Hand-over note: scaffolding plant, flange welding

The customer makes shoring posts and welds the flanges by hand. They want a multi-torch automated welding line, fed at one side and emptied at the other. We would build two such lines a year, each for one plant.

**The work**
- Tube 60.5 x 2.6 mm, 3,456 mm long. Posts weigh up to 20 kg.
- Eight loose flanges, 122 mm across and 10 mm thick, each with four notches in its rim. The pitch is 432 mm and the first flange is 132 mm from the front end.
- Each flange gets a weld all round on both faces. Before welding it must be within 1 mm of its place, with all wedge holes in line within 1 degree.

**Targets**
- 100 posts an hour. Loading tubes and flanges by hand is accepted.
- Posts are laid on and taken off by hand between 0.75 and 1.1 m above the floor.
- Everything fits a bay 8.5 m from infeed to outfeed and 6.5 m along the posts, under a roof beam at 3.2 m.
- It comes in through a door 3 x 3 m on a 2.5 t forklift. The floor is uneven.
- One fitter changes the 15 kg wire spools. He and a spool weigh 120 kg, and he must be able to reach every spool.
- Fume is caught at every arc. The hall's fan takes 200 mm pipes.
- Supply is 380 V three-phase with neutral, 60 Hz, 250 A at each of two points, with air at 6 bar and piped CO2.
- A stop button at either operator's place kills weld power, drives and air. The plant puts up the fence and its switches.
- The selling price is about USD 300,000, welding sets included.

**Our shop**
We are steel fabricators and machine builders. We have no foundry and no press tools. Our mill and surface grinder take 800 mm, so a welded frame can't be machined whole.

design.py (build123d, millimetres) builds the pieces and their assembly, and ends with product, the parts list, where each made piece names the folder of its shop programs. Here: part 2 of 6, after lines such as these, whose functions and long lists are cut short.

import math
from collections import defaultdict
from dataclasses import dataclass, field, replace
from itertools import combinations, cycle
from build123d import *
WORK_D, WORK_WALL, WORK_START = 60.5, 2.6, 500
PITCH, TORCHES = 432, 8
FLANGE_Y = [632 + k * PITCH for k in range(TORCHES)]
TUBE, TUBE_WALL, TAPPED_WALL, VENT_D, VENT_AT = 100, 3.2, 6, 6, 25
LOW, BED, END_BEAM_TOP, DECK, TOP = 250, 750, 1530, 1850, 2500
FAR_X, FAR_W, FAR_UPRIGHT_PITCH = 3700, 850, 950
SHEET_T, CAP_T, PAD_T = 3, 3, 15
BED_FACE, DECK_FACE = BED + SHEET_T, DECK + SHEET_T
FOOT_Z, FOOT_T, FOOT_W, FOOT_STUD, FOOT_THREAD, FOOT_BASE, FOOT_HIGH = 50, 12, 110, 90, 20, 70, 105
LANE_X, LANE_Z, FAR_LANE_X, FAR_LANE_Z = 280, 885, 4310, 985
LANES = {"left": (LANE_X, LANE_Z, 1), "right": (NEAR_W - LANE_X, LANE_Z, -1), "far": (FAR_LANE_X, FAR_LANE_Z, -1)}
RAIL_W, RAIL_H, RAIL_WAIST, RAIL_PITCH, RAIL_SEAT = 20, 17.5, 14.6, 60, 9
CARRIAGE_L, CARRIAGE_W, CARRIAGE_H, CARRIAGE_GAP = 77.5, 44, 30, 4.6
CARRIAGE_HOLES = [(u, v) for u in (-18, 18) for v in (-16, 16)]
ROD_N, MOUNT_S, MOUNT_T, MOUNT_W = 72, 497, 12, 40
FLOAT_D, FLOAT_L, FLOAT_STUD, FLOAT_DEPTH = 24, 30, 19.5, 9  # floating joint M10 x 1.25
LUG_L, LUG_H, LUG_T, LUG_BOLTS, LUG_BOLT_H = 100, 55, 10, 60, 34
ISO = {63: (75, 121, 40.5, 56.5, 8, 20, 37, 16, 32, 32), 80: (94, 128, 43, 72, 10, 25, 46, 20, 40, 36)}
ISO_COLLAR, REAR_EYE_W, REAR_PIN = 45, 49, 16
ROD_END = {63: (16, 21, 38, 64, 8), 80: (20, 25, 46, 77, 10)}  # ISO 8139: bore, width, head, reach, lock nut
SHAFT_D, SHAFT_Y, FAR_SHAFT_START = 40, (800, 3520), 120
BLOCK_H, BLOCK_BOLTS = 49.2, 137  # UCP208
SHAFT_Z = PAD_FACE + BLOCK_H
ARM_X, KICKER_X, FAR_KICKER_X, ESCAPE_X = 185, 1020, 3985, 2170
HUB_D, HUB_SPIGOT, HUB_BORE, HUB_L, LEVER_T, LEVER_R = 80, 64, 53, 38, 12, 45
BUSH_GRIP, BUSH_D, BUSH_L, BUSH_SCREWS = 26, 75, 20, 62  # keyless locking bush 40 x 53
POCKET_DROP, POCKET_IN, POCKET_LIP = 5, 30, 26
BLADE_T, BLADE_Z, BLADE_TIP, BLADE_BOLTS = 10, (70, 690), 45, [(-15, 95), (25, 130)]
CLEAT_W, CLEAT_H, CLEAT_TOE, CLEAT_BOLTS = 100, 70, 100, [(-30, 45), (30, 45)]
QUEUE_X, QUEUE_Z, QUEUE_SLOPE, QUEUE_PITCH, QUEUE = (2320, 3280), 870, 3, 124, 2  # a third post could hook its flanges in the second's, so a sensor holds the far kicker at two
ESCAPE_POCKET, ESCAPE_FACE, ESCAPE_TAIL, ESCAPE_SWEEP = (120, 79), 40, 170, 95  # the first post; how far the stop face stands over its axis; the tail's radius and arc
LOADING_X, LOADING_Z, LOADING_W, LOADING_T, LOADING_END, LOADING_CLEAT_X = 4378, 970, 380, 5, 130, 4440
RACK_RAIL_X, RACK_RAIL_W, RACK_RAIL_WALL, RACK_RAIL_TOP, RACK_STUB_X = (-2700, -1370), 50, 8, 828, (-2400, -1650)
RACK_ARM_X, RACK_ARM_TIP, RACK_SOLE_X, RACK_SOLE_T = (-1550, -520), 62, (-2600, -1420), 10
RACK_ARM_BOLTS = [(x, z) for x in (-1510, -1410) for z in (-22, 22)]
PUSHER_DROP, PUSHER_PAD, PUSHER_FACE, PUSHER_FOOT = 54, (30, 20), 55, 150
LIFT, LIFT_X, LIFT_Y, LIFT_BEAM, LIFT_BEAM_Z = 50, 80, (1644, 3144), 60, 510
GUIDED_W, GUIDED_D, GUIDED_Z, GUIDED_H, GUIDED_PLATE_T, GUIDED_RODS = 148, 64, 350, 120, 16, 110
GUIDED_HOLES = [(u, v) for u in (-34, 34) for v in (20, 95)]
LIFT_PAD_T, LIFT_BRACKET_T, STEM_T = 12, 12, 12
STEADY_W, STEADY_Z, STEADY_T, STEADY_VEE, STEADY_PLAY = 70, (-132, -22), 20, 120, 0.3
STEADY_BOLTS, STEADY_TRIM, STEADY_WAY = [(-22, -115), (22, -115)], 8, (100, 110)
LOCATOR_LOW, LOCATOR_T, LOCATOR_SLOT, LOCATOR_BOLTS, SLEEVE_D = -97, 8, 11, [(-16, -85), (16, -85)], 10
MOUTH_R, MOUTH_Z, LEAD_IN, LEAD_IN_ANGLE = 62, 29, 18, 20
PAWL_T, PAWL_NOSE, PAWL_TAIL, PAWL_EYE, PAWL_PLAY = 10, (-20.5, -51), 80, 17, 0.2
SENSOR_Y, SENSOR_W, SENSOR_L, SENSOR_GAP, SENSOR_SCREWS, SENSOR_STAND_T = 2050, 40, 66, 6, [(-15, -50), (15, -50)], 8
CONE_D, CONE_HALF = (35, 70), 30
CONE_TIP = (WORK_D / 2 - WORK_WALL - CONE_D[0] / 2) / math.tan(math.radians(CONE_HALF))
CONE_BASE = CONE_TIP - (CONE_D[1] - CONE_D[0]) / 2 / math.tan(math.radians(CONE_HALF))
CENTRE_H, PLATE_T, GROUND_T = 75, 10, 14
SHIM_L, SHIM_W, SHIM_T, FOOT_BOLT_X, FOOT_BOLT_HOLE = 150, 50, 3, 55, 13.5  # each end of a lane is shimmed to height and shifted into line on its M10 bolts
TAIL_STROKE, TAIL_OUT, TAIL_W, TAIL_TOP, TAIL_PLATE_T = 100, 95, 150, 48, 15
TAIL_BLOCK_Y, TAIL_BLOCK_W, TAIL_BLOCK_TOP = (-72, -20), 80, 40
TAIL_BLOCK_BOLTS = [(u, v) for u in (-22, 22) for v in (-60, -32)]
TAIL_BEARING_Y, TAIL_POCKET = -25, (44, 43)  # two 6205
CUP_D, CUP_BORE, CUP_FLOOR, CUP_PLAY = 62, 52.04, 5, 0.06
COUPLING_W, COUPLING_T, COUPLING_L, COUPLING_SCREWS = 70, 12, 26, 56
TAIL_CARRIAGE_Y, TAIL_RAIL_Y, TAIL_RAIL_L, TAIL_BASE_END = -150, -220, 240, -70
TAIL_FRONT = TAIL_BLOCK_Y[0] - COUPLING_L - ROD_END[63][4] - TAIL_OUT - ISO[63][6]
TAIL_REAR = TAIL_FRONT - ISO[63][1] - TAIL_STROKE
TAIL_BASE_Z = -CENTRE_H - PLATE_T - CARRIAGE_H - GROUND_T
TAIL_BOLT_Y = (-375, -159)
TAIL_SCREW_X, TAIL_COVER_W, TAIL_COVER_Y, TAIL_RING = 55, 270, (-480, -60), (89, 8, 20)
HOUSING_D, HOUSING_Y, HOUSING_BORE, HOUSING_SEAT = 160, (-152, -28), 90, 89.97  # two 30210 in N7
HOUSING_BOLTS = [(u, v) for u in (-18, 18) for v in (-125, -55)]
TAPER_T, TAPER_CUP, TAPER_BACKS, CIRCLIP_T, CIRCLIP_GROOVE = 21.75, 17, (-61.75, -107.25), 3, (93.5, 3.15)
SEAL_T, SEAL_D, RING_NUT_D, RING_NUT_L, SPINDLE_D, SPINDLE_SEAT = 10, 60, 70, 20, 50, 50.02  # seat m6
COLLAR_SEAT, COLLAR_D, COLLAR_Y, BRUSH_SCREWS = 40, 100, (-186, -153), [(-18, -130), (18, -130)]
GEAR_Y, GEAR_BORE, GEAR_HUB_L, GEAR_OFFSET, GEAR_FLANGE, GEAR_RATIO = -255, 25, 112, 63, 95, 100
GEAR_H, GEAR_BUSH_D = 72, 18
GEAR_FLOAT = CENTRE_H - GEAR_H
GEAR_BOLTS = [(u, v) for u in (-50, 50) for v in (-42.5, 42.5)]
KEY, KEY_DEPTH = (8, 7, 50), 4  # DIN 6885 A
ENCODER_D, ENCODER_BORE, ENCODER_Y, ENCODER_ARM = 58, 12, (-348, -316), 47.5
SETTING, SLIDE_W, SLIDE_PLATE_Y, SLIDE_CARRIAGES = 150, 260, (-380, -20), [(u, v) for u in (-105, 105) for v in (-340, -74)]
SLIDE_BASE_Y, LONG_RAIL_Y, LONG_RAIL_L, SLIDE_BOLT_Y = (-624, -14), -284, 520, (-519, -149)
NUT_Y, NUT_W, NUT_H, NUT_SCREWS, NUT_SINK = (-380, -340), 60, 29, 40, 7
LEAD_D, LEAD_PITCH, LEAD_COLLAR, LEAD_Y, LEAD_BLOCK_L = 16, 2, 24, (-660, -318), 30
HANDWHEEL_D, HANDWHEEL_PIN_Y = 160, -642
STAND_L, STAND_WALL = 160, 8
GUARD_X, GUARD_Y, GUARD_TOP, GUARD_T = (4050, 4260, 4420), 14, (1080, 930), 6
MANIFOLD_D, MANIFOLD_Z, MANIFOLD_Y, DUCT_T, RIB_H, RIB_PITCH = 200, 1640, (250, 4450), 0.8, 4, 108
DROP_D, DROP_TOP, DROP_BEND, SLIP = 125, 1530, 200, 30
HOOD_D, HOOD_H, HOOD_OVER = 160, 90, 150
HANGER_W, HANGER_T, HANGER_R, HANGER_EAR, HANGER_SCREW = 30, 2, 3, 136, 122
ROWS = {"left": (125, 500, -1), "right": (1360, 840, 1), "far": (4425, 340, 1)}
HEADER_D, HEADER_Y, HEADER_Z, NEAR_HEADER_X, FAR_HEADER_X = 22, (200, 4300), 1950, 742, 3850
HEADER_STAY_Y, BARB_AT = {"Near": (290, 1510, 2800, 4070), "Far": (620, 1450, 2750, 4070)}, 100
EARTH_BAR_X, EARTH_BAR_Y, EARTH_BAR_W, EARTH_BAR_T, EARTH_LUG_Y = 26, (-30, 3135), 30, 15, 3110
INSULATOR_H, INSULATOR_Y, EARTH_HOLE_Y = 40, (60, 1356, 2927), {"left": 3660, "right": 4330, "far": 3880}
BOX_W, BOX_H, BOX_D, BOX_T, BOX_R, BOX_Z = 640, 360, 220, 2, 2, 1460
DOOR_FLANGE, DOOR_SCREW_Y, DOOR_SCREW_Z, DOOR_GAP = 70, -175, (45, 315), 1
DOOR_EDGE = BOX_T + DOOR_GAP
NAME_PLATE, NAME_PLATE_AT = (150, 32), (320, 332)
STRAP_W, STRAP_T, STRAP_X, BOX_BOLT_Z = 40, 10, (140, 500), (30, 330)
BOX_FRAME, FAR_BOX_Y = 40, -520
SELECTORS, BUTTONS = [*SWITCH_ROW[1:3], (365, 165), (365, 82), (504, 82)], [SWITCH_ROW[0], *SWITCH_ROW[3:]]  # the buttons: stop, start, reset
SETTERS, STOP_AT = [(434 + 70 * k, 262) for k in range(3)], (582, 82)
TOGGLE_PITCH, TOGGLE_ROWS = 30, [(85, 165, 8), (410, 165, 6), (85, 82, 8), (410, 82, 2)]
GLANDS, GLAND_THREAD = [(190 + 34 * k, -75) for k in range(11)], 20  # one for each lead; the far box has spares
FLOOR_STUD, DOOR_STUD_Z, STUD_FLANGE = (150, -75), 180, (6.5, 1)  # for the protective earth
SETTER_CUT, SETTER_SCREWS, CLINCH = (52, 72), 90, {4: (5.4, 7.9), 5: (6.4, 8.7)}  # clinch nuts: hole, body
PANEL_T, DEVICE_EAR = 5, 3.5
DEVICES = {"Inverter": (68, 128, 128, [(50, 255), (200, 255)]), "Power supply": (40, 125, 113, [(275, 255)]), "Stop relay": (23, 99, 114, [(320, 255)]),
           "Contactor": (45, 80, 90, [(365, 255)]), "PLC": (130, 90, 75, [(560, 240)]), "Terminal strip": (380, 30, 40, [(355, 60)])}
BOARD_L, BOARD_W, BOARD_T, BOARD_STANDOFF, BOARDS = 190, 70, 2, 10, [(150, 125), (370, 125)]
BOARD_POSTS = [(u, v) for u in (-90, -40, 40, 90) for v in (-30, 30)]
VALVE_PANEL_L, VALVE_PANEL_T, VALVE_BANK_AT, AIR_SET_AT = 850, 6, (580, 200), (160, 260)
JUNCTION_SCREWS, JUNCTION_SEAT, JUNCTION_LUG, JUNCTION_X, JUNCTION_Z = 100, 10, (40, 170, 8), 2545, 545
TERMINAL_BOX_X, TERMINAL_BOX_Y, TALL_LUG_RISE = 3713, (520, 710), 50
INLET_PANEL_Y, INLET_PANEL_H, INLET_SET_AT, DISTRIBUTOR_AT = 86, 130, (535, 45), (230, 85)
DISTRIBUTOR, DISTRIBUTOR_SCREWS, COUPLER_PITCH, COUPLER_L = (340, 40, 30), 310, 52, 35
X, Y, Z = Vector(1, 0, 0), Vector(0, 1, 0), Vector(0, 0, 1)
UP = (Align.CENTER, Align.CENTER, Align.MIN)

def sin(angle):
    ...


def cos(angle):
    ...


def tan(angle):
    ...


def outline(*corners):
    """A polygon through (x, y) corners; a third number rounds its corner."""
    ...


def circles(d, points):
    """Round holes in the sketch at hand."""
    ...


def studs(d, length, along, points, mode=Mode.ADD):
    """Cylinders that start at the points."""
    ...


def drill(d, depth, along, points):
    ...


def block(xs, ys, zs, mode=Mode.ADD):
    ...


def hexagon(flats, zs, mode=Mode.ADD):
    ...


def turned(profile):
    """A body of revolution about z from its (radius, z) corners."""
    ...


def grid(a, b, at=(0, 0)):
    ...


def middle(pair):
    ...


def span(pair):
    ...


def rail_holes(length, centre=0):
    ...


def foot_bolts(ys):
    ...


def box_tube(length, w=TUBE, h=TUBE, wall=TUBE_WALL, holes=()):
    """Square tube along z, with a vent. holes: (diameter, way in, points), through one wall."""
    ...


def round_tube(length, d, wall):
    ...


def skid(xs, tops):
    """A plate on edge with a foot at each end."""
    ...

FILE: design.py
def make_loading_bracket():
    """Its leg is bolted to a cleat, and the loading table is welded on its back"""
    half, near, low, reach = CLEAT_W / 2 + 5, LOADING_X - LOADING_CLEAT_X, LOADING_Z - LOADING_T - BED_FACE, LOADING_W - 10
    high = low + reach * tan(QUEUE_SLOPE)
    with BuildPart() as bracket:
        with BuildSketch():
            add(outline((-half, 4, 5), (half, 4, 5), (half, 120, 20), (near + reach, high - 30, 5), (near + reach, high), (near, low)))
            circles(11, CLEAT_BOLTS)
        extrude(amount=BLADE_T)
    return bracket.part


# Where a post lies over each sensor: x, and the height of its axis
SENSED = {**{lane: (x, z - POCKET_DROP) for lane, (x, z, _) in LANES.items()}, "queue": (ESCAPE_X + ESCAPE_POCKET[0], SHAFT_Z + ESCAPE_POCKET[1])}


def sensor_face(spot):
    return SENSED[spot][1] - WORK_D / 2 - SENSOR_GAP


def sensor_stand(spot):
    face, half = sensor_face(spot) - BED_FACE, SENSOR_W / 2 + 5
    with BuildPart() as stand:
        with BuildSketch():
            add(outline((-half, 0), (half, 0), (half, face - 35, 5), (-half, face - 35, 5)))
            circles(5, [(u, face + v) for u, v in SENSOR_SCREWS])
        extrude(amount=SENSOR_STAND_T)
    return stand.part


def make_near_sensor_stand():
    return sensor_stand("left")


def make_far_sensor_stand():
    return sensor_stand("far")


def make_queue_sensor_stand():
    return sensor_stand("queue")


def make_queue_skid():
    return skid(QUEUE_X, (QUEUE_Z, QUEUE_Z + span(QUEUE_X) * tan(QUEUE_SLOPE)))


def make_rack_arm():
    root, tip = RACK_ARM_X
    with BuildPart() as arm:
        with BuildSketch():
            add(outline((root, -TUBE + 4, 5), (RACK_RAIL_X[1], -TUBE + 4), (tip, 4 - RACK_ARM_TIP, 5), (tip, 4, 5), (root, 0, 5)))
            circles(9, [(x, z - TUBE / 2) for x, z in RACK_ARM_BOLTS])
            circles(11, [(tip - 20, -36)])
        extrude(amount=BLADE_T)
    return arm.part


# ---------------------------------------------------------------- pushers
def pusher_mount(lane_z):
    """Its origin is on the cylinder's axis; the post rolls over its top."""
    low, half = BED_FACE + PUSHER_DROP - lane_z, PUSHER_FOOT / 2
    with BuildPart() as mount:
        with BuildSketch():
            add(outline((-half, low), (half, low), (half, low + 15, 8), (24, 18, 10), (-24, 18, 10), (-half, low + 15, 8)))
            circles(22.5, [(0, 0)])
        extrude(amount=MOUNT_T)
    return mount.part


def make_near_pusher_mount():
    return pusher_mount(LANE_Z)


def make_far_pusher_mount():
    return pusher_mount(FAR_LANE_Z)


def make_pusher_pad():
    return round_tube(PUSHER_PAD[1], PUSHER_PAD[0], PUSHER_PAD[0] / 2 - 5)


# ---------------------------------------------------------------- lift
LIFT_BEAM_Y = (FLANGE_Y[0] - 100, FLANGE_Y[-1])


def make_lift_beam():
    return box_tube(span(LIFT_BEAM_Y), LIFT_BEAM, LIFT_BEAM)


def make_lift_pad():
    with BuildPart() as pad:
        with BuildSketch():
            RectangleRounded(GUIDED_W - 2, GUIDED_D - 4, 5)
            circles(11, [(side * GUIDED_RODS / 2, 0) for side in (-1, 1)])
        extrude(amount=LIFT_PAD_T)
    return pad.part


def make_lift_bracket():
    with BuildPart() as bracket:
        with BuildSketch():
            add(outline((-50, LOW - TUBE + 12 - GUIDED_Z, 5), (50, LOW - TUBE + 12 - GUIDED_Z, 5), (50, GUIDED_H - 5, 8), (-50, GUIDED_H - 5, 8)))
            circles(8, GUIDED_HOLES)
        extrude(amount=LIFT_BRACKET_T)
    return bracket.part


def locator_stem(lane_z):
    axis, half, heel = lane_z - LIFT - LIFT_BEAM_Z, STEADY_W / 2, LIFT_BEAM / 2 - LIFT_X
    top = axis + STEADY_BOLTS[0][1] + 12
    with BuildPart() as stem:
        with BuildSketch():
            add(outline((heel, 6), (0, 6, 10), (half, top - 40, 20), (half, top, 4), (-half, top, 4), (-half, LIFT_BEAM + 15, 10), (heel, LIFT_BEAM - 6)))
            circles(6, [(u, axis + v) for u, v in STEADY_BOLTS])
        extrude(amount=STEM_T)
    return stem.part


def make_near_locator_stem():
    return locator_stem(LANE_Z)


def make_far_locator_stem():
    return locator_stem(FAR_LANE_Z)


VEE_ROOT = -(WORK_D / 2 + STEADY_PLAY) / sin(STEADY_VEE / 2)
VEE_HALF = (STEADY_Z[1] - VEE_ROOT) * tan(STEADY_VEE / 2)
VEE_R, STEADY_SLOT = 10, 9


def make_steady():
    """Its vee checks the tube's sag, and insulates it from the lift. Slots set it to a post between the cones. Raised, its origin is on the post's axis."""
    (low, top), half = STEADY_Z, STEADY_W / 2
    with BuildPart() as steady:
        with BuildSketch():
            add(outline((-half, low), (half, low), (half, top), (VEE_HALF, top), (0, VEE_ROOT, VEE_R), (-VEE_HALF, top), (-half, top)))
            with Locations(*STEADY_BOLTS):
                SlotOverall(STEADY_SLOT + STEADY_TRIM, STEADY_SLOT, rotation=90, mode=Mode.SUBTRACT)
            circles(6.6, LOCATOR_BOLTS)
        extrude(amount=STEADY_T)
    return steady.part


LOCATOR_LAND = LOCATOR_T - LEAD_IN * tan(LEAD_IN_ANGLE)


def make_locator():
    """Two of them, face to face, lead a flange onto its pitch from 7 either side. They hold it by the rim, clear of the tack, and spatter falls through between them."""
    with BuildPart() as cheek:
        with BuildSketch():
            add(outline((-STEADY_W / 2, LOCATOR_LOW, 6), (STEADY_W / 2, LOCATOR_LOW, 6), (STEADY_W / 2, 0), (-STEADY_W / 2, 0)))
            circles(2 * MOUTH_R, [(0, MOUTH_Z)])
            circles(6.6, LOCATOR_BOLTS)
        extrude(amount=LOCATOR_T)
        with Locations((0, MOUTH_Z, LOCATOR_LAND)):
            Cone(MOUTH_R, MOUTH_R + LEAD_IN, LOCATOR_T - LOCATOR_LAND, align=UP, mode=Mode.SUBTRACT)
    return cheek.part


def make_locator_sleeve():
    return round_tube(LOCATOR_SLOT, SLEEVE_D, 1.5)


PAWL_STOP, PAWL_PIVOT = (Vector(at) for at in LOCATOR_BOLTS)
PAWL_SWING = 4 * math.degrees(math.asin((PAWL_EYE - SLEEVE_D) / 4 / (PAWL_STOP - PAWL_PIVOT).length))


def make_pawl():
    """It rocks on one sleeve, and its eye stops on the other. The tail's weight holds the nose lightly on a loose flange's rim;
    as the tube turns, the nose rises into a notch and stops that flange, so that all wedge holes come in line."""
    (x, z), level = PAWL_NOSE, PAWL_PIVOT.Y
    with BuildPart() as pawl:
        with BuildSketch():
            add(outline(PAWL_NOSE, (x - 2.5, z - 6), (x - 2.5, z - 12), (-35, level + 8, 10), (-35, level - 16, 10), (PAWL_TAIL, level - 16, 5), (PAWL_TAIL, level + 16, 5), (x + 32, level + 16, 10), (x + 4, z - 1)))
            circles(SLEEVE_D + PAWL_PLAY, [PAWL_PIVOT])
            circles(PAWL_EYE, [PAWL_PIVOT + (PAWL_STOP - PAWL_PIVOT).rotate(Axis.Z, -PAWL_SWING / 2)])
        extrude(amount=PAWL_T)
    return pawl.part


# ---------------------------------------------------------------- tailstock
def foot_strip(t, hole):
    with BuildPart() as strip:
        with BuildSketch():
            RectangleRounded(SHIM_L, SHIM_W, 4)
            circles(hole, foot_bolts([0]))
        extrude(amount=t)
    return strip.part


def make_shim():
    return foot_strip(SHIM_T, FOOT_BOLT_HOLE)


def make_bed_pad():
    """It is welded under the bed's sheet, against a cross rail"""
    return foot_strip(PAD_T, 10)


def make_lane_stand():
    """The far lane's ends stand one tube higher than the near lanes'"""
    return box_tube(STAND_L, wall=STAND_WALL, holes=[(10, -Y, [(0, TUBE / 2, STAND_L / 2 + u) for u, _ in foot_bolts([0])])])


def make_tailstock_base():
    with BuildPart() as base:
        with BuildSketch():
            add(outline((-TAIL_W / 2, TAIL_REAR), (TAIL_W / 2, TAIL_REAR), (TAIL_W / 2, TAIL_BASE_END, 8), (-TAIL_W / 2, TAIL_BASE_END, 8)))
            circles(5, [(0, y) for y in rail_holes(TAIL_RAIL_L, TAIL_RAIL_Y)])
            circles(FOOT_BOLT_HOLE, foot_bolts(TAIL_BOLT_Y))
        extrude(amount=GROUND_T)
        drill(6, 19, Y, [(side * TAIL_SCREW_X, TAIL_REAR, GROUND_T / 2) for side in (-1, 1)])
    return base.part


def tailstock_plate(low, arch, holes):
    """An upright with two legs; the cylinder's collar centres in it, and the cover is screwed on top."""
    half = TAIL_W / 2
    with BuildPart() as plate:
        with BuildSketch():
            add(outline((-half, low), (-40, low), (-40, arch, 6), (40, arch, 6), (40, low), (half, low), (half, TAIL_TOP), (-half, TAIL_TOP)))
            circles(ISO_COLLAR + 0.3, [(0, 0)])
            circles(*holes)
        extrude(amount=TAIL_PLATE_T)
        drill(6, 17, -Y, [(side * TAIL_SCREW_X, TAIL_TOP, TAIL_PLATE_T / 2) for side in (-1, 1)])
    return plate.part


def make_tailstock_front():
    return tailstock_plate(TAIL_BASE_Z + GROUND_T, -60, (9, grid(ISO[63][3], ISO[63][3])))


def make_tailstock_rear():
    return tailstock_plate(TAIL_BASE_Z, -60, (6.6, [(side * TAIL_SCREW_X, TAIL_BASE_Z + GROUND_T / 2) for side in (-1, 1)]))


def make_tailstock_ring():
    return round_tube(TAIL_RING[2], TAIL_RING[0], TAIL_RING[1])


COVER_SCREWS = [(side * TAIL_SCREW_X, y) for side in (-1, 1) for y in (TAIL_FRONT + TAIL_PLATE_T / 2, TAIL_REAR - TAIL_PLATE_T / 2)]


def make_tailstock_cover():
    with BuildPart() as cover:
        with BuildSketch():
            with Locations((0, middle(TAIL_COVER_Y))):
                RectangleRounded(TAIL_COVER_W, span(TAIL_COVER_Y), 10)
            circles(6.6, COVER_SCREWS)
        extrude(amount=SHEET_T)
    return cover.part


def make_centre_foot():
    with BuildPart() as foot:
        with BuildSketch():
            add(outline(*[(side * TAIL_BLOCK_W / 2, y, 4) for side, y in ((-1, TAIL_CARRIAGE_Y - 30), (1, TAIL_CARRIAGE_Y - 30), (1, TAIL_BLOCK_Y[1]), (-1, TAIL_BLOCK_Y[1]))]))
            circles(5.5, [(v, TAIL_CARRIAGE_Y + u) for u, v in CARRIAGE_HOLES])
            circles(9, TAIL_BLOCK_BOLTS)
        extrude(amount=PLATE_T)
    return foot.part


CENTRE_SHANK, CENTRE_SEAT = 25.01, TAIL_BLOCK_Y[1] - TAIL_BEARING_Y + 30  # 25 k5
CENTRE_BORE, CUP_L = CUP_D + CUP_PLAY, CENTRE_SEAT + CUP_FLOOR


def make_centre_block():
    """It holds the live centre's bearings in their cup; the cylinder's coupling is screwed to its back."""
    rear, front = TAIL_BLOCK_Y
    with BuildPart() as body:
        block((-TAIL_BLOCK_W / 2, TAIL_BLOCK_W / 2), TAIL_BLOCK_Y, (-CENTRE_H, TAIL_BLOCK_TOP))
        drill(CENTRE_BORE, CUP_L, -Y, [(0, front, 0)])
        chamfer(body.edges().filter_by(GeomType.CIRCLE).sort_by(Axis.Y)[-1], 0.8)
        drill(*TAIL_POCKET, -Y, [(0, front, 0)])
        drill(6, 17, Y, [(u, rear, v) for u, v in grid(COUPLING_SCREWS, COUPLING_SCREWS)])
        drill(8, 21, Z, [(u, v, -CENTRE_H) for u, v in TAIL_BLOCK_BOLTS])
    return body.part


CUP = [(TAIL_POCKET[0] / 2, 0), (CUP_D / 2 - 1, 0), (CUP_D / 2, 1), (CUP_D / 2, CUP_L), (CUP_BORE / 2 + 1, CUP_L), (CUP_BORE / 2, CUP_L - 1), (CUP_BORE / 2, CUP_FLOOR), (TAIL_POCKET[0] / 2, CUP_FLOOR)]


def make_bearing_cup():
    """It insulates the two 6205, so that no weld current crosses them; their outer rings slip in and are bonded"""
    with BuildPart() as cup:
        turned(CUP)
    return cup.part


CONE = [(CONE_D[1] / 2, CONE_BASE), (CONE_D[0] / 2, CONE_TIP), (0, CONE_TIP)]  # 60 degrees; cones, steadies and levers are made for 60.5 tube
LIVE_CENTRE = [(0, -58), (11.5, -58), (CENTRE_SHANK / 2, -57), (CENTRE_SHANK / 2, TAIL_BEARING_Y), (16, TAIL_BEARING_Y), (16, -18), (CONE_D[1] / 2, -18), *CONE]


def make_live_centre():
    with BuildPart() as centre:
        turned(LIVE_CENTRE)
    return centre.part


# ---------------------------------------------------------------- headstock
SEAT_END = TAPER_BACKS[1] - TAPER_T
GEAR_START = GEAR_Y + GEAR_HUB_L / 2
SPINDLE_RELIEF = (SEAT_END + 1, SEAT_END + 5)
SPINDLE = [(0, ENCODER_Y[0] - 2), (ENCODER_BORE / 2 - 0.5, ENCODER_Y[0] - 2), (ENCODER_BORE / 2, ENCODER_Y[0] - 1.5), (ENCODER_BORE / 2, GEAR_START - GEAR_HUB_L - 1),
           (GEAR_BORE / 2 - 1, GEAR_START - GEAR_HUB_L - 1), (GEAR_BORE / 2, GEAR_START - GEAR_HUB_L), (GEAR_BORE / 2, GEAR_START),
           (COLLAR_SEAT / 2 - 1, GEAR_START), (COLLAR_SEAT / 2, GEAR_START + 1), (COLLAR_SEAT / 2, COLLAR_Y[1]),
           (SPINDLE_D / 2 - 1.5, COLLAR_Y[1]), (SPINDLE_D / 2, COLLAR_Y[1] + 1.5), (SPINDLE_D / 2, SPINDLE_RELIEF[0]), (SPINDLE_SEAT / 2, SPINDLE_RELIEF[1]), (SPINDLE_SEAT / 2, TAPER_BACKS[0] + TAPER_T),
           (SEAL_D / 2 - 1, TAPER_BACKS[0] + TAPER_T), (SEAL_D / 2, TAPER_BACKS[0] + TAPER_T + 1), (SEAL_D / 2, -20), (CONE_D[1] / 2, -20), *CONE]


def make_spindle():
    with BuildPart() as spindle:
        turned(SPINDLE)
        studs(SPINDLE_D + 2, span(SPINDLE_RELIEF), Z, [(0, 0, SPINDLE_RELIEF[0])], Mode.SUBTRACT)  # relief of the M50 x 1.5 thread
        studs(SPINDLE_D - 2.5, span(SPINDLE_RELIEF), Z, [(0, 0, SPINDLE_RELIEF[0])])
        with BuildSketch(Plane.YZ.offset(GEAR_BORE / 2)):
            with Locations((0, GEAR_Y)):
                SlotOverall(KEY[2], KEY[0], rotation=90)
        extrude(amount=-KEY_DEPTH, mode=Mode.SUBTRACT)
    return spindle.part


GROOVE_Y = (TAPER_BACKS[0] - CIRCLIP_GROOVE[1], TAPER_BACKS[1])


def make_headstock_housing():
    """Bored through for two 30210 bearings, which stop on circlips; flats for the plate and the earth brush."""
    rear, front = HOUSING_Y
    with BuildPart() as housing:
        studs(HOUSING_D, front - rear, Z, [(0, 0, rear)])
        drill(HOUSING_SEAT, front - rear, Z, [(0, 0, rear)])
        chamfer(housing.edges().filter_by(GeomType.CIRCLE), 1)
        drill(*CIRCLIP_GROOVE, Z, [(0, 0, z) for z in GROOVE_Y])
        for side in (-1, 1):
            block((-50, 50), (side * CENTRE_H, side * HOUSING_D), HOUSING_Y, Mode.SUBTRACT)
        drill(10, 22, Y, [(u, -CENTRE_H, v) for u, v in HOUSING_BOLTS])
        drill(6, 17, -Y, [(u, CENTRE_H, v) for u, v in BRUSH_SCREWS])
    return housing.part


COLLAR_BORE = COLLAR_SEAT / 2 - 0.03
COLLAR = [(COLLAR_BORE, 1), (COLLAR_BORE + 1, 0), (COLLAR_D / 2 - 1, 0), (COLLAR_D / 2, 1), (COLLAR_D / 2, span(COLLAR_Y) - 1), (COLLAR_D / 2 - 1, span(COLLAR_Y)), (COLLAR_BORE + 1, span(COLLAR_Y)), (COLLAR_BORE, span(COLLAR_Y) - 1)]


def make_earth_collar():
    with BuildPart() as collar:
        turned(COLLAR)
    return collar.part


SLIDE_SCREWS = [(x + v, y + u) for x, y in SLIDE_CARRIAGES for u, v in CARRIAGE_HOLES]
NUT_HOLES = [(side * NUT_SCREWS / 2, middle(NUT_Y)) for side in (-1, 1)]


def make_headstock_plate():
    with BuildPart() as plate:
        with BuildSketch():
            with Locations((0, middle(SLIDE_PLATE_Y))):
                RectangleRounded(SLIDE_W, span(SLIDE_PLATE_Y), 8)
            circles(5.5, SLIDE_SCREWS)
            circles(6, NUT_HOLES)
            circles(11, HOUSING_BOLTS)
            circles(GEAR_BUSH_D, [(u, GEAR_Y + v) for u, v in GEAR_BOLTS])
        extrude(amount=PLATE_T)
    return plate.part


def make_stand_guard():
    """It shields the far tailstock and its hoses from the feet on the ladder."""
    (left, step, right), (high, low) = GUARD_X, [z - BED for z in GUARD_TOP]
    with BuildPart() as guard:
        with BuildSketch():
            add(outline((left, 0), (right, 0), (right, low, 4), (step, low, 10), (step, high, 40), (left, high, 70)))
        extrude(amount=GUARD_T)
    return guard.part


# ---------------------------------------------------------------- length setting
LEAD_BLOCK_Y = (SLIDE_BASE_Y[0], SLIDE_BASE_Y[0] + LEAD_BLOCK_L)
LEAD_BLOCK_HOLES = [(side * NUT_SCREWS / 2, middle(LEAD_BLOCK_Y)) for side in (-1, 1)]


def make_slide_bed():
    with BuildPart() as bed:
        with BuildSketch():
            with Locations((0, middle(SLIDE_BASE_Y))):
                RectangleRounded(SLIDE_W, span(SLIDE_BASE_Y), 8)
            circles(5, [(x, y) for x in {x for x, _ in SLIDE_CARRIAGES} for y in rail_holes(LONG_RAIL_L, LONG_RAIL_Y)])
            circles(6, LEAD_BLOCK_HOLES)
            circles(FOOT_BOLT_HOLE, foot_bolts(SLIDE_BOLT_Y))
        extrude(amount=GROUND_T)
    return bed.part


def lead_block(length, bore):
    """It stands on z = 0; the lead screw runs through it along y, half the carriages' height up."""
    with BuildPart() as body:
        Box(NUT_W, length, NUT_H, align=UP)
        drill(bore, length, Y, [(0, -length / 2, CARRIAGE_H / 2)])
        screws = [(side * NUT_SCREWS / 2, 0, NUT_H) for side in (-1, 1)]
        drill(6.6, NUT_H, -Z, screws)
        drill(11, NUT_SINK, -Z, screws)
    return body.part


def make_lead_nut():
    return lead_block(span(NUT_Y), LEAD_D)


LEAD_JOURNAL = 14


def make_lead_bearing():
    return lead_block(LEAD_BLOCK_L, LEAD_JOURNAL)


LEAD_SCREW = [(0, LEAD_Y[0]), (LEAD_JOURNAL / 2 - 1, LEAD_Y[0]), (LEAD_JOURNAL / 2 - 0.03, LEAD_Y[0] + 1), (LEAD_JOURNAL / 2 - 0.03, LEAD_BLOCK_Y[1] + 0.05), (LEAD_COLLAR / 2, LEAD_BLOCK_Y[1] + 0.05),
              (LEAD_COLLAR / 2, NUT_Y[0] - SETTING), (LEAD_D / 2, NUT_Y[0] - SETTING), (LEAD_D / 2, LEAD_Y[1] - 1.5), (LEAD_D / 2 - 1.5, LEAD_Y[1]), (0, LEAD_Y[1])]
LEAD_RELIEF = (NUT_Y[0] - SETTING, NUT_Y[0] - SETTING + 4)


def make_lead_screw():
    with BuildPart() as screw:
        turned(LEAD_SCREW)
        studs(LEAD_D + 1, span(LEAD_RELIEF), Z, [(0, 0, LEAD_RELIEF[0])], Mode.SUBTRACT)
        studs(LEAD_D - 3, span(LEAD_RELIEF), Z, [(0, 0, LEAD_RELIEF[0])])
        drill(5, LEAD_JOURNAL, -Y, [(0, LEAD_JOURNAL / 2, HANDWHEEL_PIN_Y)])
    return screw.part


# ---------------------------------------------------------------- extraction
HOOD_NECK = DROP_D / 2 - 2 * DUCT_T
HOOD_MANDREL = [(0, 0), (HOOD_NECK, 0, 3), (HOOD_NECK, SLIP + 6, 20), (HOOD_D / 2, HOOD_H)]


def spun(mandrel, hole):
    """A shell of DUCT_T round a mandrel, which is given from the axis outward."""
    with BuildPart() as shell:
        with BuildSketch(Plane.XZ):
            with BuildLine():
                FilletPolyline((hole / 2, 0), *[p[:2] for p in mandrel[1:]], radius=[p[2] for p in mandrel[1:-1]])
                offset(amount=DUCT_T, side=Side.RIGHT, kind=Kind.INTERSECTION)
            make_face()
        revolve(axis=Axis.Z)
    return shell.part


HOOD_HOLE = 108


def make_hood():
    return spun(HOOD_MANDREL, HOOD_HOLE)


CAP_MANDREL = [(0, 0), (MANIFOLD_D / 2, 0, 4), (MANIFOLD_D / 2, SLIP)]


def make_manifold_cap():
    return spun(CAP_MANDREL, 0)


HANGER_LEG = DECK - TUBE - MANIFOLD_Z


def make_manifold_hanger():
    """A strap under the manifold, with an ear at each end."""
    r, t = MANIFOLD_D / 2, HANGER_T
    with BuildPart() as strap:
        with BuildSketch(Plane.XZ):
            add(outline((r, 0), (r + t, 0), (r + t, HANGER_LEG - t, HANGER_R), (HANGER_EAR, HANGER_LEG - t), (HANGER_EAR, HANGER_LEG), (r, HANGER_LEG, HANGER_R + t)))
            mirror(about=Plane.YZ)
            with BuildLine():
                CenterArc((0, 0), r, 180, 180)
                CenterArc((0, 0), r + t, 180, 180)
                Line((r, 0), (r + t, 0))
                Line((-r, 0), (-r - t, 0))
            make_face()
        extrude(amount=HANGER_W / 2, both=True)
        drill(6.6, t, -Z, [(side * HANGER_SCREW, 0, HANGER_LEG) for side in (-1, 1)])
        drill(4.5, t + 1, Z, [(0, 0, -r - t)])
    return strap.part


# ---------------------------------------------------------------- deck and air
def row_places(*rows):
    return [ROWS[row][1] + k * PITCH for row in rows for k in range(TORCHES)]


def barb_places(*rows):
    return [y - ROWS[row][2] * BARB_AT for row in rows for y in row_places(row)]


def gas_header(*rows):
    """Thick-walled tube, tapped for a hose to each feeder."""
    with BuildPart() as header:
        add(round_tube(span(HEADER_Y), HEADER_D, TAPPED_WALL))
        drill(6, HEADER_D / 2, -Y, [(0, HEADER_D / 2, y - HEADER_Y[0]) for y in barb_places(*rows)])
    return header.part


def make_near_gas_header():
    return gas_header("left", "right")


def make_far_gas_header():
    return gas_header("far")


def make_header_stay():
    high, half = HEADER_Z - DECK_FACE, EARTH_BAR_X + EARTH_BAR_W / 2 + 18
    with BuildPart() as stay:
        with BuildSketch():
            add(outline((-half, 0), (half, 0), (half, high + 25, 25), (-half, high + 25, 25)))
            with Locations((0, INSULATOR_H + EARTH_BAR_T / 2)):
                RectangleRounded(2 * half - 24, 36, 8, mode=Mode.SUBTRACT)
            circles(HEADER_D + 0.4, [(0, high)])
        extrude(amount=LUG_T)
    return stay.part


EARTH_STUD_Y = [k * PITCH for k in range(TORCHES)]


def make_earth_bar():
    with BuildPart() as bar:
        with BuildSketch():
            with Locations((0, middle(EARTH_BAR_Y))):
                Rectangle(EARTH_BAR_W, span(EARTH_BAR_Y))
            circles(13, [(0, EARTH_LUG_Y)])
            circles(9, [(0, y) for y in INSULATOR_Y])
            circles(8, [(0, y) for y in EARTH_STUD_Y])
        extrude(amount=EARTH_BAR_T)
    return bar.part


VALVE_BANK_HOLES, AIR_SET_HOLES = grid(400, 90, VALVE_BANK_AT), [(AIR_SET_AT[0] + side * 40, AIR_SET_AT[1] + 60) for side in (-1, 1)]


def make_valve_panel():
    high = BED - TUBE - LOW
    with BuildPart() as panel:
        with BuildSketch():
            add(outline((0, 0), (VALVE_PANEL_L, 0), (VALVE_PANEL_L, high), (0, high)))
            circles(6, [*VALVE_BANK_HOLES, *AIR_SET_HOLES])
            with Locations((VALVE_BANK_AT[0], high - 60)):
                SlotOverall(420, 60, mode=Mode.SUBTRACT)  # for the hoses
        extrude(amount=VALVE_PANEL_T)
    return panel.part


INLET_SET_HOLES = [(u - AIR_SET_AT[0] + INLET_SET_AT[0], v - AIR_SET_AT[1] + INLET_SET_AT[1]) for u, v in AIR_SET_HOLES]
DISTRIBUTOR_HOLES = [(DISTRIBUTOR_AT[0] + side * DISTRIBUTOR_SCREWS / 2, DISTRIBUTOR_AT[1]) for side in (-1, 1)]


def make_inlet_panel():
    with BuildPart() as panel:
        with BuildSketch():
            Rectangle(FAR_W - 2 * TUBE, INLET_PANEL_H, align=Align.MIN)
            circles(6, [*INLET_SET_HOLES, *DISTRIBUTOR_HOLES])
        extrude(amount=VALVE_PANEL_T)
    return panel.part


# ---------------------------------------------------------------- control boxes
BOX_BOLTS = [(x, z) for x in STRAP_X for z in BOX_BOLT_Z]


def make_box_strap():
    with BuildPart() as strap:
        with BuildSketch():
            with Locations((0, BOX_H / 2 + 10)):
                RectangleRounded(STRAP_W, BOX_H + 20, 4)
            circles(8, [(0, z) for z in BOX_BOLT_Z])
        extrude(amount=STRAP_T)
    return strap.part


def make_box_frame_arm():
    with BuildPart() as arm:
        Box(BOX_FRAME, BOX_FRAME, TUBE - FAR_BOX_Y, align=UP)
        drill(8, 20, X, [(-BOX_FRAME / 2, 0, x) for x in STRAP_X])
    return arm.part


def make_box_frame_end():
    return box_tube(span(BOX_BOLT_Z) - BOX_FRAME, BOX_FRAME, BOX_FRAME)


def junction_lug(rise):
    width, high, t = JUNCTION_LUG
    with BuildPart() as lug:
        with BuildSketch():
            add(outline((-width / 2, 0), (width / 2, 0), (width / 2, high + rise, 6), (-width / 2, high + rise, 6)))
            circles(5, [(0, high / 2 + rise + side * JUNCTION_SCREWS / 2) for side in (-1, 1)])
        extrude(amount=t)
    return lug.part


def make_junction_lug():
    return junction_lug(0)


def make_tall_junction_lug():
    return junction_lug(TALL_LUG_RISE)


def channel(xs, web, tips, zs):
    """A U of box sheet, seen from above: its web lies on y = web, its legs end on y = tips."""
    (a, b), t = xs, math.copysign(BOX_T, tips - web)
    section = outline((a, tips), (a, web, BOX_R + BOX_T), (b, web, BOX_R + BOX_T), (b, tips), (b - BOX_T, tips), (b - BOX_T, web + t, BOX_R), (a + BOX_T, web + t, BOX_R), (a + BOX_T, tips))
    extrude(Pos(0, 0, zs[0]) * section, amount=span(zs), dir=Z)

def make_box_shell():
    with BuildPart() as shell:
        channel((0, BOX_W), 0, -BOX_D, (0, BOX_H))
        drill(9, BOX_T, -Y, [(x, 0, z) for x, z in BOX_BOLTS])
        for x, along in ((0, X), (BOX_W, -X)):
            drill(5.5, BOX_T, along, [(x, DOOR_SCREW_Y, z) for z in DOOR_SCREW_Z])
    return shell.part


def box_end(glands=()):
    """The box is shut against weld dust; its 0.9 m2 of wall sheds the 100 W inside with a rise of 20 K."""
    with BuildPart() as end:
        with BuildSketch():
            add(outline((BOX_T, -BOX_D), (BOX_W - BOX_T, -BOX_D), (BOX_W - BOX_T, -BOX_T, BOX_R + 0.5), (BOX_T, -BOX_T, BOX_R + 0.5)))
            if glands:
                circles(GLAND_THREAD + 0.3, glands)
        extrude(amount=BOX_T)
    return end.part


def make_box_top():
    return box_end()


def make_box_floor():
    return box_end(GLANDS)


def toggles(rows):
    return [(x + k * TOGGLE_PITCH, z) for x, z, count in rows for k in range(count)]


def box_door(selectors, setters, rows):
    front = -BOX_D
    with BuildPart() as door:
        channel((DOOR_EDGE, BOX_W - DOOR_EDGE), front, front + DOOR_FLANGE, (DOOR_EDGE, BOX_H - DOOR_EDGE))
        drill(22.3, BOX_T, Y, [(x, front, z) for x, z in (*selectors, *BUTTONS, STOP_AT)])
        drill(12.2, BOX_T, Y, [(x, front, z) for x, z in toggles(rows)])
        for x, z in setters:
            with Locations((x, front, z)):
                Box(SETTER_CUT[0], 2 * BOX_T, SETTER_CUT[1], mode=Mode.SUBTRACT)
            drill(CLINCH[4][0], BOX_T, Y, [(x, front, z + side * SETTER_SCREWS / 2) for side in (-1, 1)])
        for x, along in ((DOOR_EDGE, X), (BOX_W - DOOR_EDGE, -X)):
            drill(CLINCH[5][0], BOX_T, along, [(x, DOOR_SCREW_Y, z) for z in DOOR_SCREW_Z])
    return door.part


NEAR_PANEL, FAR_PANEL = (SELECTORS, SETTERS, TOGGLE_ROWS), (SELECTORS[:2], [], TOGGLE_ROWS[:1])


def make_near_box_door():
    return box_door(*NEAR_PANEL)


def make_far_box_door():
    return box_door(*FAR_PANEL)


LEGEND_T = 1


def legend_plate(width, heights, d, count=1):
    with BuildPart() as plate:
        with BuildSketch():
            with Locations(((count - 1) * TOGGLE_PITCH / 2, middle(heights))):
                RectangleRounded(width + (count - 1) * TOGGLE_PITCH, span(heights), 2)
            circles(d, [(k * TOGGLE_PITCH, 0) for k in range(count)])
        extrude(amount=LEGEND_T)
    return plate.part


def make_long_legend_strip():
    return legend_plate(34, (-14, 28), 12.2, 8)


def make_middle_legend_strip():
    return legend_plate(34, (-14, 28), 12.2, 6)


def make_short_legend_strip():
    return legend_plate(34, (-14, 28), 12.2, 2)


def make_name_plate():
    with BuildPart() as plate:
        with BuildSketch():
            RectangleRounded(*NAME_PLATE, 2)
        extrude(amount=LEGEND_T)
    return plate.part


def make_legend_plate():
    return legend_plate(40, (-20, 30), 22.3)


def device_screws(name, at):
    return [(at[0], at[1] + side * (DEVICES[name][1] / 2 + 7)) for side in (-1, 1)]


def board_posts(boards):
    return [(x + u, y + v) for x, y in boards for u, v in BOARD_POSTS]


def make_mounting_plate():
    with BuildPart() as plate:
        with BuildSketch():
            with Locations((BOX_W / 2, BOX_H / 2)):
                RectangleRounded(BOX_W - 24, BOX_H - 32, 4)
            circles(9, BOX_BOLTS)
            circles(4, [p for name, (*_, places) in DEVICES.items() for at in places for p in device_screws(name, at)])
            circles(3, board_posts(BOARDS))
        extrude(amount=PANEL_T)
    return plate.part


def make_relay_board():
    """Eight relays give the welders' triggers dry contacts."""
    with BuildPart() as board:
        with BuildSketch():
            Rectangle(BOARD_L, BOARD_W)
            circles(3.2, BOARD_POSTS)
        extrude(amount=BOARD_T)
    return board.part


# ---------------------------------------------------------------- bought: fasteners
COARSE = {3: 0.5, 4: 0.7, 5: 0.8, 6: 1, 8: 1.25, 10: 1.5, 12: 1.75, 14: 2, 16: 2, 20: 2.5}
CAP_HEADS = {5: (8.5, 4), 6: (10, 5), 8: (13, 6), 10: (16, 8)}  # ISO 4762: head, key
PAN_HEADS = {3: (5.6, 2.4), 4: (8, 3.1), 4.2: (8, 3.1), 5: (9.5, 3.7)}  # ISO 7045: head, its height
FLANGE_HEADS = {6: (10, 14.2, 6.6), 8: (13, 18, 8.1), 10: (15, 22.3, 9.2), 12: (16, 26.6, 11.5), 14: (18, 30.5, 12.8)}  # DIN 6921: flats, flange, height
SHOULDERS = {16: (12, 18, 24, 10, 8), 20: (16, 22, 30, 14, 10)}  # ISO 7379: thread, its length, head, its height, key


def shank(d, length):
    return [(0, -length), (d / 2 - 0.5, -length), (d / 2, 0.5 - length), (d / 2, 0)]


def cap_screw(d, length):
    head, key = CAP_HEADS[d]
    with BuildPart() as screw:
        turned([*shank(d, length), (head / 2, 0), (head / 2, d), (0, d)])
        hexagon(key, (d / 2, d), Mode.SUBTRACT)
    return screw.part


def pan_screw(d, length):
    head, high = PAN_HEADS[d]
    with BuildPart() as screw:
        turned([*shank(d, length), (head / 2, 0), (head / 2, high / 2), (0.3 * head, high), (0, high)])
        for xs, ys in (((-d / 2, d / 2), (-0.4, 0.4)), ((-0.4, 0.4), (-d / 2, d / 2))):
            block(xs, ys, (high / 2, high), Mode.SUBTRACT)
    return screw.part


def flange_bolt(d, length):
    flats, flange, high = FLANGE_HEADS[d]
    with BuildPart() as bolt:
        turned([*shank(d, length), (flange / 2, 0), (flange / 2, high / 4), (0, high / 4)])
        hexagon(flats, (high / 4, high))
    return bolt.part


def set_screw(d, length):
    with BuildPart() as screw:
        turned([*shank(d, length), (0, 0)])
        hexagon(d / 2, (-0.4 * length, 0), Mode.SUBTRACT)
    return screw.part


def shoulder_screw(d, length):
    thread, reach, head, high, key = SHOULDERS[d]
    with BuildPart() as screw:
        turned([*shank(thread, reach), (d / 2 - 0.02, 0), (d / 2 - 0.02, length), (head / 2, length), (head / 2, length + high), (0, length + high)])
        hexagon(key, (length + high / 3, length + high), Mode.SUBTRACT)
    return screw.part


def nut(d, flats, high):
    with BuildPart() as body:
        hexagon(flats, (0, high))
        drill(d, high, Z, [(0, 0, 0)])
    return body.part


def stud(d, length):
    with BuildPart() as body:
        turned([(0, 0), (d / 2, 0), (d / 2, length - 0.6), (d / 2 - 0.6, length), (0, length)])
    return body.part


def make_earth_stud():
    d, t = STUD_FLANGE
    with BuildPart() as body:
        add(stud(5, 12 + t))
        studs(d, t, Z, [(0, 0, 0)])
    return body.part


LUG_RING, LUG_BARREL, LUG_REACH = 0.2, 0.6, 3  # of an earth lug, in diameters of its stud


def earth_lug(d):
    with BuildPart() as lug:
        studs(2 * d, LUG_RING * d, Z, [(0, 0, 0)])
        block((0, 2 * d), (-d / 2, d / 2), (0, LUG_RING * d))
        studs(2 * LUG_BARREL * d - 0.2, 1.7 * d, -X, [(LUG_REACH * d, 0, LUG_BARREL * d)])
        drill(d + 0.3, d, Z, [(0, 0, 0)])
    return lug.part


CABLE_LUGS = {8: (20, 4, 16, 40), 12: (38, 7, 30, 92)}  # by bolt: the palm's width and thickness, the barrel, its reach


def cable_lug(d):
    width, t, barrel, reach = CABLE_LUGS[d]
    with BuildPart() as lug:
        studs(width, t, Z, [(0, 0, 0)])
        block((0, 0.6 * reach), (-width / 2, width / 2), (0, t))
        studs(barrel, reach / 2, -X, [(reach, 0, barrel / 2 + 1)])
        drill(d + 0.5, t, Z, [(0, 0, 0)])
    return lug.part


def make_locking_bush():
    """Its eight screws draw two slit cones together, which then squeeze the shaft and fill the hub. The hub's face is on z = 0."""
    with BuildPart() as bush:
        turned([(SHAFT_D / 2, 1 - BUSH_GRIP), (SHAFT_D / 2 + 1, -BUSH_GRIP), (HUB_BORE / 2, -BUSH_GRIP), (HUB_BORE / 2, 0), (BUSH_D / 2, 0), (BUSH_D / 2, BUSH_L), (SHAFT_D / 2 + 1, BUSH_L), (SHAFT_D / 2, BUSH_L - 1)])
        studs(10, 6, Z, [(BUSH_SCREWS / 2 * cos(a), BUSH_SCREWS / 2 * sin(a), BUSH_L) for a in range(0, 360, 45)])
    return bush.part


def make_gearbox_bush():
    """Rubber round a steel sleeve: the gearbox rides on the spindle, and four of these take only its torque."""
    r, lip = GEAR_BUSH_D / 2, GEAR_BUSH_D / 2 + 1.5
    with BuildPart() as bush:
        turned([(4.2, -GEAR_FLOAT), (r, -GEAR_FLOAT), (lip, 0), (r, 0), (r, PLATE_T), (lip, PLATE_T), (lip, PLATE_T + GEAR_FLOAT), (4.2, PLATE_T + GEAR_FLOAT)])
    return bush.part


def make_stop_nut_m16():
    with BuildPart() as body:
        hexagon(24, (0, 14.8))
        turned([(0, 14.8), (11.3, 14.8), (9.6, 19.6), (0, 19.6)])
        drill(16, 19.6, Z, [(0, 0, 0)])
    return body.part


def clinch_nut(d):
    neck, body = CLINCH[d]
    with BuildPart() as insert:
        turned([(d / 2, -0.9), (neck / 2, -0.9), (neck / 2, 0), (body / 2, 0), (body / 2, 2), (d / 2, 2)])
    return insert.part


def dowel(d, length):
    with BuildPart() as pin:
        Cylinder(d / 2, length, align=UP)
        chamfer(pin.edges().filter_by(GeomType.CIRCLE), d / 10)
    return pin.part


def ring(outer, bore, high):
    return round_tube(high, outer, (outer - bore) / 2)


def make_levelling_foot():
    with BuildPart() as foot:
        turned([(0, 0), (FOOT_BASE / 2, 0), (FOOT_BASE / 2, 5), (14, 14), (FOOT_THREAD / 2, 14), (FOOT_THREAD / 2, FOOT_HIGH - 1.5), (FOOT_THREAD / 2 - 1.5, FOOT_HIGH), (0, FOOT_HIGH)])
        hexagon(22, (14, 24))
    return foot.part


def make_spindle_key():
    with BuildPart() as key:
        with BuildSketch():
            SlotOverall(KEY[2], KEY[0])
        extrude(amount=KEY[1])
    return key.part


def make_circlip():
    with BuildPart() as clip:
        add(ring(CIRCLIP_GROOVE[0], 80, CIRCLIP_T))
        block((-9, 9), (0, HOUSING_BORE), (0, CIRCLIP_T), Mode.SUBTRACT)
        drill(3.5, CIRCLIP_T, Z, [(side * 13, 41, 0) for side in (-1, 1)])
    return clip.part


def make_ring_nut():
    with BuildPart() as body:
        add(ring(RING_NUT_D, SPINDLE_D, RING_NUT_L))
        drill(5, 8, Z, [(u, v, 0) for u, v in grid(42, 42)])
    return body.part


# ---------------------------------------------------------------- bought: guides and bearings
def rail_section(play=0):
    half, waist = RAIL_W / 2 + play, RAIL_WAIST / 2 + play
    side = [(half, 0), (half, 5 + play), (waist, 7.7 + play), (waist, 10.3 - play), (half, 13 - play), (half, RAIL_H + play)]
    return outline(*side, *[(-y, z) for y, z in reversed(side)])


def profile_rail(length):
    with BuildPart() as rail:
        extrude(Plane.YZ * rail_section(), amount=length / 2, both=True)
        drill(6, RAIL_H, Z, [(x, 0, 0) for x in rail_holes(length)])
        drill(9.5, RAIL_H, Z, [(x, 0, RAIL_SEAT) for x in rail_holes(length)])
    return rail.part


CARRIAGE_TAPS = [(u, v, CARRIAGE_H) for u, v in CARRIAGE_HOLES]


def make_carriage():
    with BuildPart() as carriage:
        block((-25, 25), (-CARRIAGE_W / 2, CARRIAGE_W / 2), (CARRIAGE_GAP, CARRIAGE_H))
        block((-CARRIAGE_L / 2, CARRIAGE_L / 2), (1 - CARRIAGE_W / 2, CARRIAGE_W / 2 - 1), (CARRIAGE_GAP, CARRIAGE_H - 1))  # ball returns and wipers
        extrude(Plane.YZ * rail_section(0.03), amount=CARRIAGE_L, both=True, mode=Mode.SUBTRACT)
        drill(5, 8, -Z, CARRIAGE_TAPS)
    return carriage.part


BLOCK_FOOT, BLOCK_R, BLOCK_BODY, BLOCK_SEAT = 18, 48.8, 35, 80
INSERT_D, INSERT_W, INSERT_Y = 51.8, 21, (-30.2, 19)
GRUB_AT, GRUB_WAYS = Vector(0, INSERT_Y[0] + 8, BLOCK_H), [Vector(cos(a), 0, sin(a)) for a in (30, 150)]
ON_BLOCK_AXIS = Plane((0, 0, BLOCK_H), X, -Y)


def make_pillow_block():
    with BuildPart() as housing:
        with BuildSketch():
            RectangleRounded(184, 54, 16.2)
        extrude(amount=BLOCK_FOOT)
        fillet(housing.edges().group_by(Axis.Z)[-1], 2)
        with BuildSketch(Plane.XZ):
            with Locations((0, BLOCK_H)):
                Circle(BLOCK_R)
            add(outline((-1.12 * BLOCK_R, BLOCK_FOOT / 2), (1.12 * BLOCK_R, BLOCK_FOOT / 2), (BLOCK_R, BLOCK_H), (-BLOCK_R, BLOCK_H)))
        extrude(amount=BLOCK_BODY / 2, both=True)
        for d, length in ((7, 3), (4.4, 7)):  # grease nipple
            studs(d, BLOCK_R + length, Vector(sin(40), 0, cos(40)), [(0, 0, BLOCK_H)])
        with Locations((0, 0, BLOCK_H)):
            Sphere(BLOCK_SEAT / 2 + 0.2, mode=Mode.SUBTRACT)
        with Locations((0, BLOCK_BODY / 2, BLOCK_H)):  # the insert goes in here, on edge
            Box(INSERT_W + 0.6, BLOCK_BODY, BLOCK_SEAT + 0.4, mode=Mode.SUBTRACT)
        Box(1.7 * BLOCK_R, 40, 0.6 * BLOCK_FOOT, mode=Mode.SUBTRACT)
        with BuildSketch():
            with Locations(*[(side * BLOCK_BOLTS / 2, 0) for side in (-1, 1)]):
                SlotOverall(21, 17)
        extrude(amount=BLOCK_FOOT, mode=Mode.SUBTRACT)
    return housing.part


def make_pillow_block_outer_ring():
    with BuildPart() as insert:
        with Locations(ON_BLOCK_AXIS):
            Sphere(BLOCK_SEAT / 2)
            Cylinder(BLOCK_SEAT, INSERT_W, mode=Mode.INTERSECT)
            Cylinder(INSERT_D / 2 + 0.05, INSERT_W, mode=Mode.SUBTRACT)
        for side in (-1, 1):  # seals
            drill(0.4 * INSERT_D + 0.6 * BLOCK_SEAT, 1.2, -side * Y, [(0, side * INSERT_W / 2, BLOCK_H)])
    return insert.part


def make_pillow_block_inner_ring():
    with BuildPart() as insert:
        studs(INSERT_D, span(INSERT_Y), Y, [(0, INSERT_Y[0], BLOCK_H)])
        chamfer(insert.edges().filter_by(GeomType.CIRCLE), 0.6)
        drill(SHAFT_D, span(INSERT_Y), Y, [(0, INSERT_Y[0], BLOCK_H)])
        for out in GRUB_WAYS:
            drill(8, INSERT_D, out, [GRUB_AT])
    return insert.part


ROLLERS, ROLLER_L, ROLLER_LEAN, ROLLER_REACH, RACE_ANGLE, RACE_APEX = 20, 13.6, 14.12, 143.474, 15.996, -127.99  # 30210


def make_taper_bearing_cup():
    low, high = (0.04 + (z - RACE_APEX) * tan(RACE_ANGLE) for z in (0, TAPER_CUP))
    with BuildPart() as cup:
        turned([(low, 0), (HOUSING_BORE / 2, 0, 1.5), (HOUSING_BORE / 2, TAPER_CUP), (high, TAPER_CUP)])
    return cup.part


def make_taper_bearing_cone():
    """The inner ring with its rollers and their cage."""
    taper, front, low, high, cage, flare = RACE_ANGLE - ROLLER_LEAN, 1.75, 4.35, 17.95, 36.88, 8.2 * tan(ROLLER_LEAN)
    small, large = ((z - RACE_APEX) * tan(ROLLER_LEAN - taper) + 0.05 for z in (low, high))
    with BuildPart() as cone:
        turned([(cage - flare - 1.13, low - 1.4), (cage - flare, low - 1.4), (cage + flare, high + 1.4), (cage + flare - 1.13, high + 1.4)])
        with Locations(*[Rot(0, 0, 360 * k / ROLLERS) * Pos(0, 0, RACE_APEX) * Rot(0, ROLLER_LEAN, 0) * Pos(0, 0, ROLLER_REACH) for k in range(ROLLERS)]):
            Cone((ROLLER_REACH - ROLLER_L / 2) * tan(taper), (ROLLER_REACH + ROLLER_L / 2) * tan(taper), ROLLER_L)
        turned([(SPINDLE_D / 2, front), (small + 1.13, front), (small + 1.13, low), (small, low), (large, high), (large + 3.29, high), (large + 3.29, TAPER_T), (SPINDLE_D / 2, TAPER_T, 1.5)])
    return cone.part


def ball_race(play):
    return [(16.8 + play, 0), (16.8 + play, 5 + play), (15.5 + play, 5 + play), (15.5 + play, 10 - play), (16.8 + play, 10 - play), (16.8 + play, 15)]


def ball_ring(d, play):
    with BuildPart() as body:
        turned([(d / 2, 0), *ball_race(play), (d / 2, 15)])
    return body.part


def shaft_seal(d):
    with BuildPart() as seal:
        turned([(d / 2, 3), (d / 2 + 2, 0), (HOUSING_BORE / 2, 0), (HOUSING_BORE / 2, SEAL_T), (HOUSING_BORE / 2 - 2, SEAL_T), (HOUSING_BORE / 2 - 2, 2), (d / 2 + 3, 2), (d / 2 + 2, 7), (d / 2, 6)])
    return seal.part


def rod_end(bore):
    pin, width, head, reach, _ = ROD_END[bore]
    with BuildPart() as end:
        studs(head, 0.7 * width, Y, [(0, -0.35 * width, 0)])
        studs(pin + 6, width, Y, [(0, -width / 2, 0)])
        studs(pin + 6, reach - head / 2 + 5, Z, [(0, 0, -reach)])
        hexagon(pin + 7, (-reach, 9 - reach))
        drill(pin, width, Y, [(0, -width / 2, 0)])
        drill(ISO[bore][7], ISO[bore][8] - 4, Z, [(0, 0, -reach)])
    return end.part


HANDWHEEL_Y = LEAD_BLOCK_Y[0] - 0.05


def make_handwheel():
    r = HANDWHEEL_D / 2
    with BuildPart() as wheel:
        turned([(LEAD_JOURNAL / 2, 0), (16, 0), (16, 28), (r - 16, 44), (r, 44, 6), (r, 60, 6), (r - 16, 60, 5), (r - 18, 50), (16, 36), (LEAD_JOURNAL / 2, 36)])
        studs(18, 66, Z, [(0, 10 - r, 56)])
        drill(5, 32, Y, [(0, -16, HANDWHEEL_Y - HANDWHEEL_PIN_Y)])
    return wheel.part


# ---------------------------------------------------------------- bought: air cylinders
PORT_H = 30
TORCH_PORTS = [(0, PORT_H, -8.5), (0, PORT_H, -155.5)]
TORCH_REEDS = [(0, 20, -32), (0, 20, -132)]


def make_torch_cylinder():
    """ISO 6432, 25 x 100, with a flow control in each port and a reed switch at each end."""
    with BuildPart() as body:
        turned([(5.05, 22), (11, 22), (11, 0), (15, 0), (15, -17), (13.25, -17), (13.25, -147), (15, -147), (15, -164), (0, -164), (0, -139), (12.5, -139), (12.5, -25), (5.05, -25)])
        for _, high, z in TORCH_REEDS:
            block((-4, 4), (13, high), (z - 12, z + 12))
        studs(11, PORT_H - 12, -Y, TORCH_PORTS)
    return body.part


def make_torch_cylinder_rod():
    with BuildPart() as rod:
        turned([(0, -139), (12.45, -139), (12.45, -125), (5, -125), (5, 49.4), (4.4, 50), (0, 50)])
    return rod.part


def make_floating_joint():
    """Its stud points down from z = 0; it takes up 0.5 of offset and 5 degrees."""
    with BuildPart() as joint:
        turned([*shank(10, FLOAT_STUD), (FLOAT_D / 2, 0), (FLOAT_D / 2, FLOAT_L - 8), (0, FLOAT_L - 8)])
        hexagon(17, (FLOAT_L - 8, FLOAT_L))
        drill(10, FLOAT_DEPTH + 1, -Z, [(0, 0, FLOAT_L)])
    return joint.part


def make_rod_coupling():
    """Its nut floats 1 either way, and tilts, in the flange."""
    with BuildPart() as coupling:
        with BuildSketch():
            RectangleRounded(COUPLING_W, COUPLING_W, 5)
            circles(6.6, grid(COUPLING_SCREWS, COUPLING_SCREWS))
        extrude(amount=COUPLING_T)
        hexagon(27, (COUPLING_T, COUPLING_L))
        drill(16, COUPLING_L, Z, [(0, 0, 0)])
    return coupling.part


CHAMBER = 45


def iso_ports(bore, stroke):
    width, bare, cap = ISO[bore][:3]
    return [(width / 2 + 22, 0, z) for z in (-cap / 2, cap / 2 - bare - stroke)]
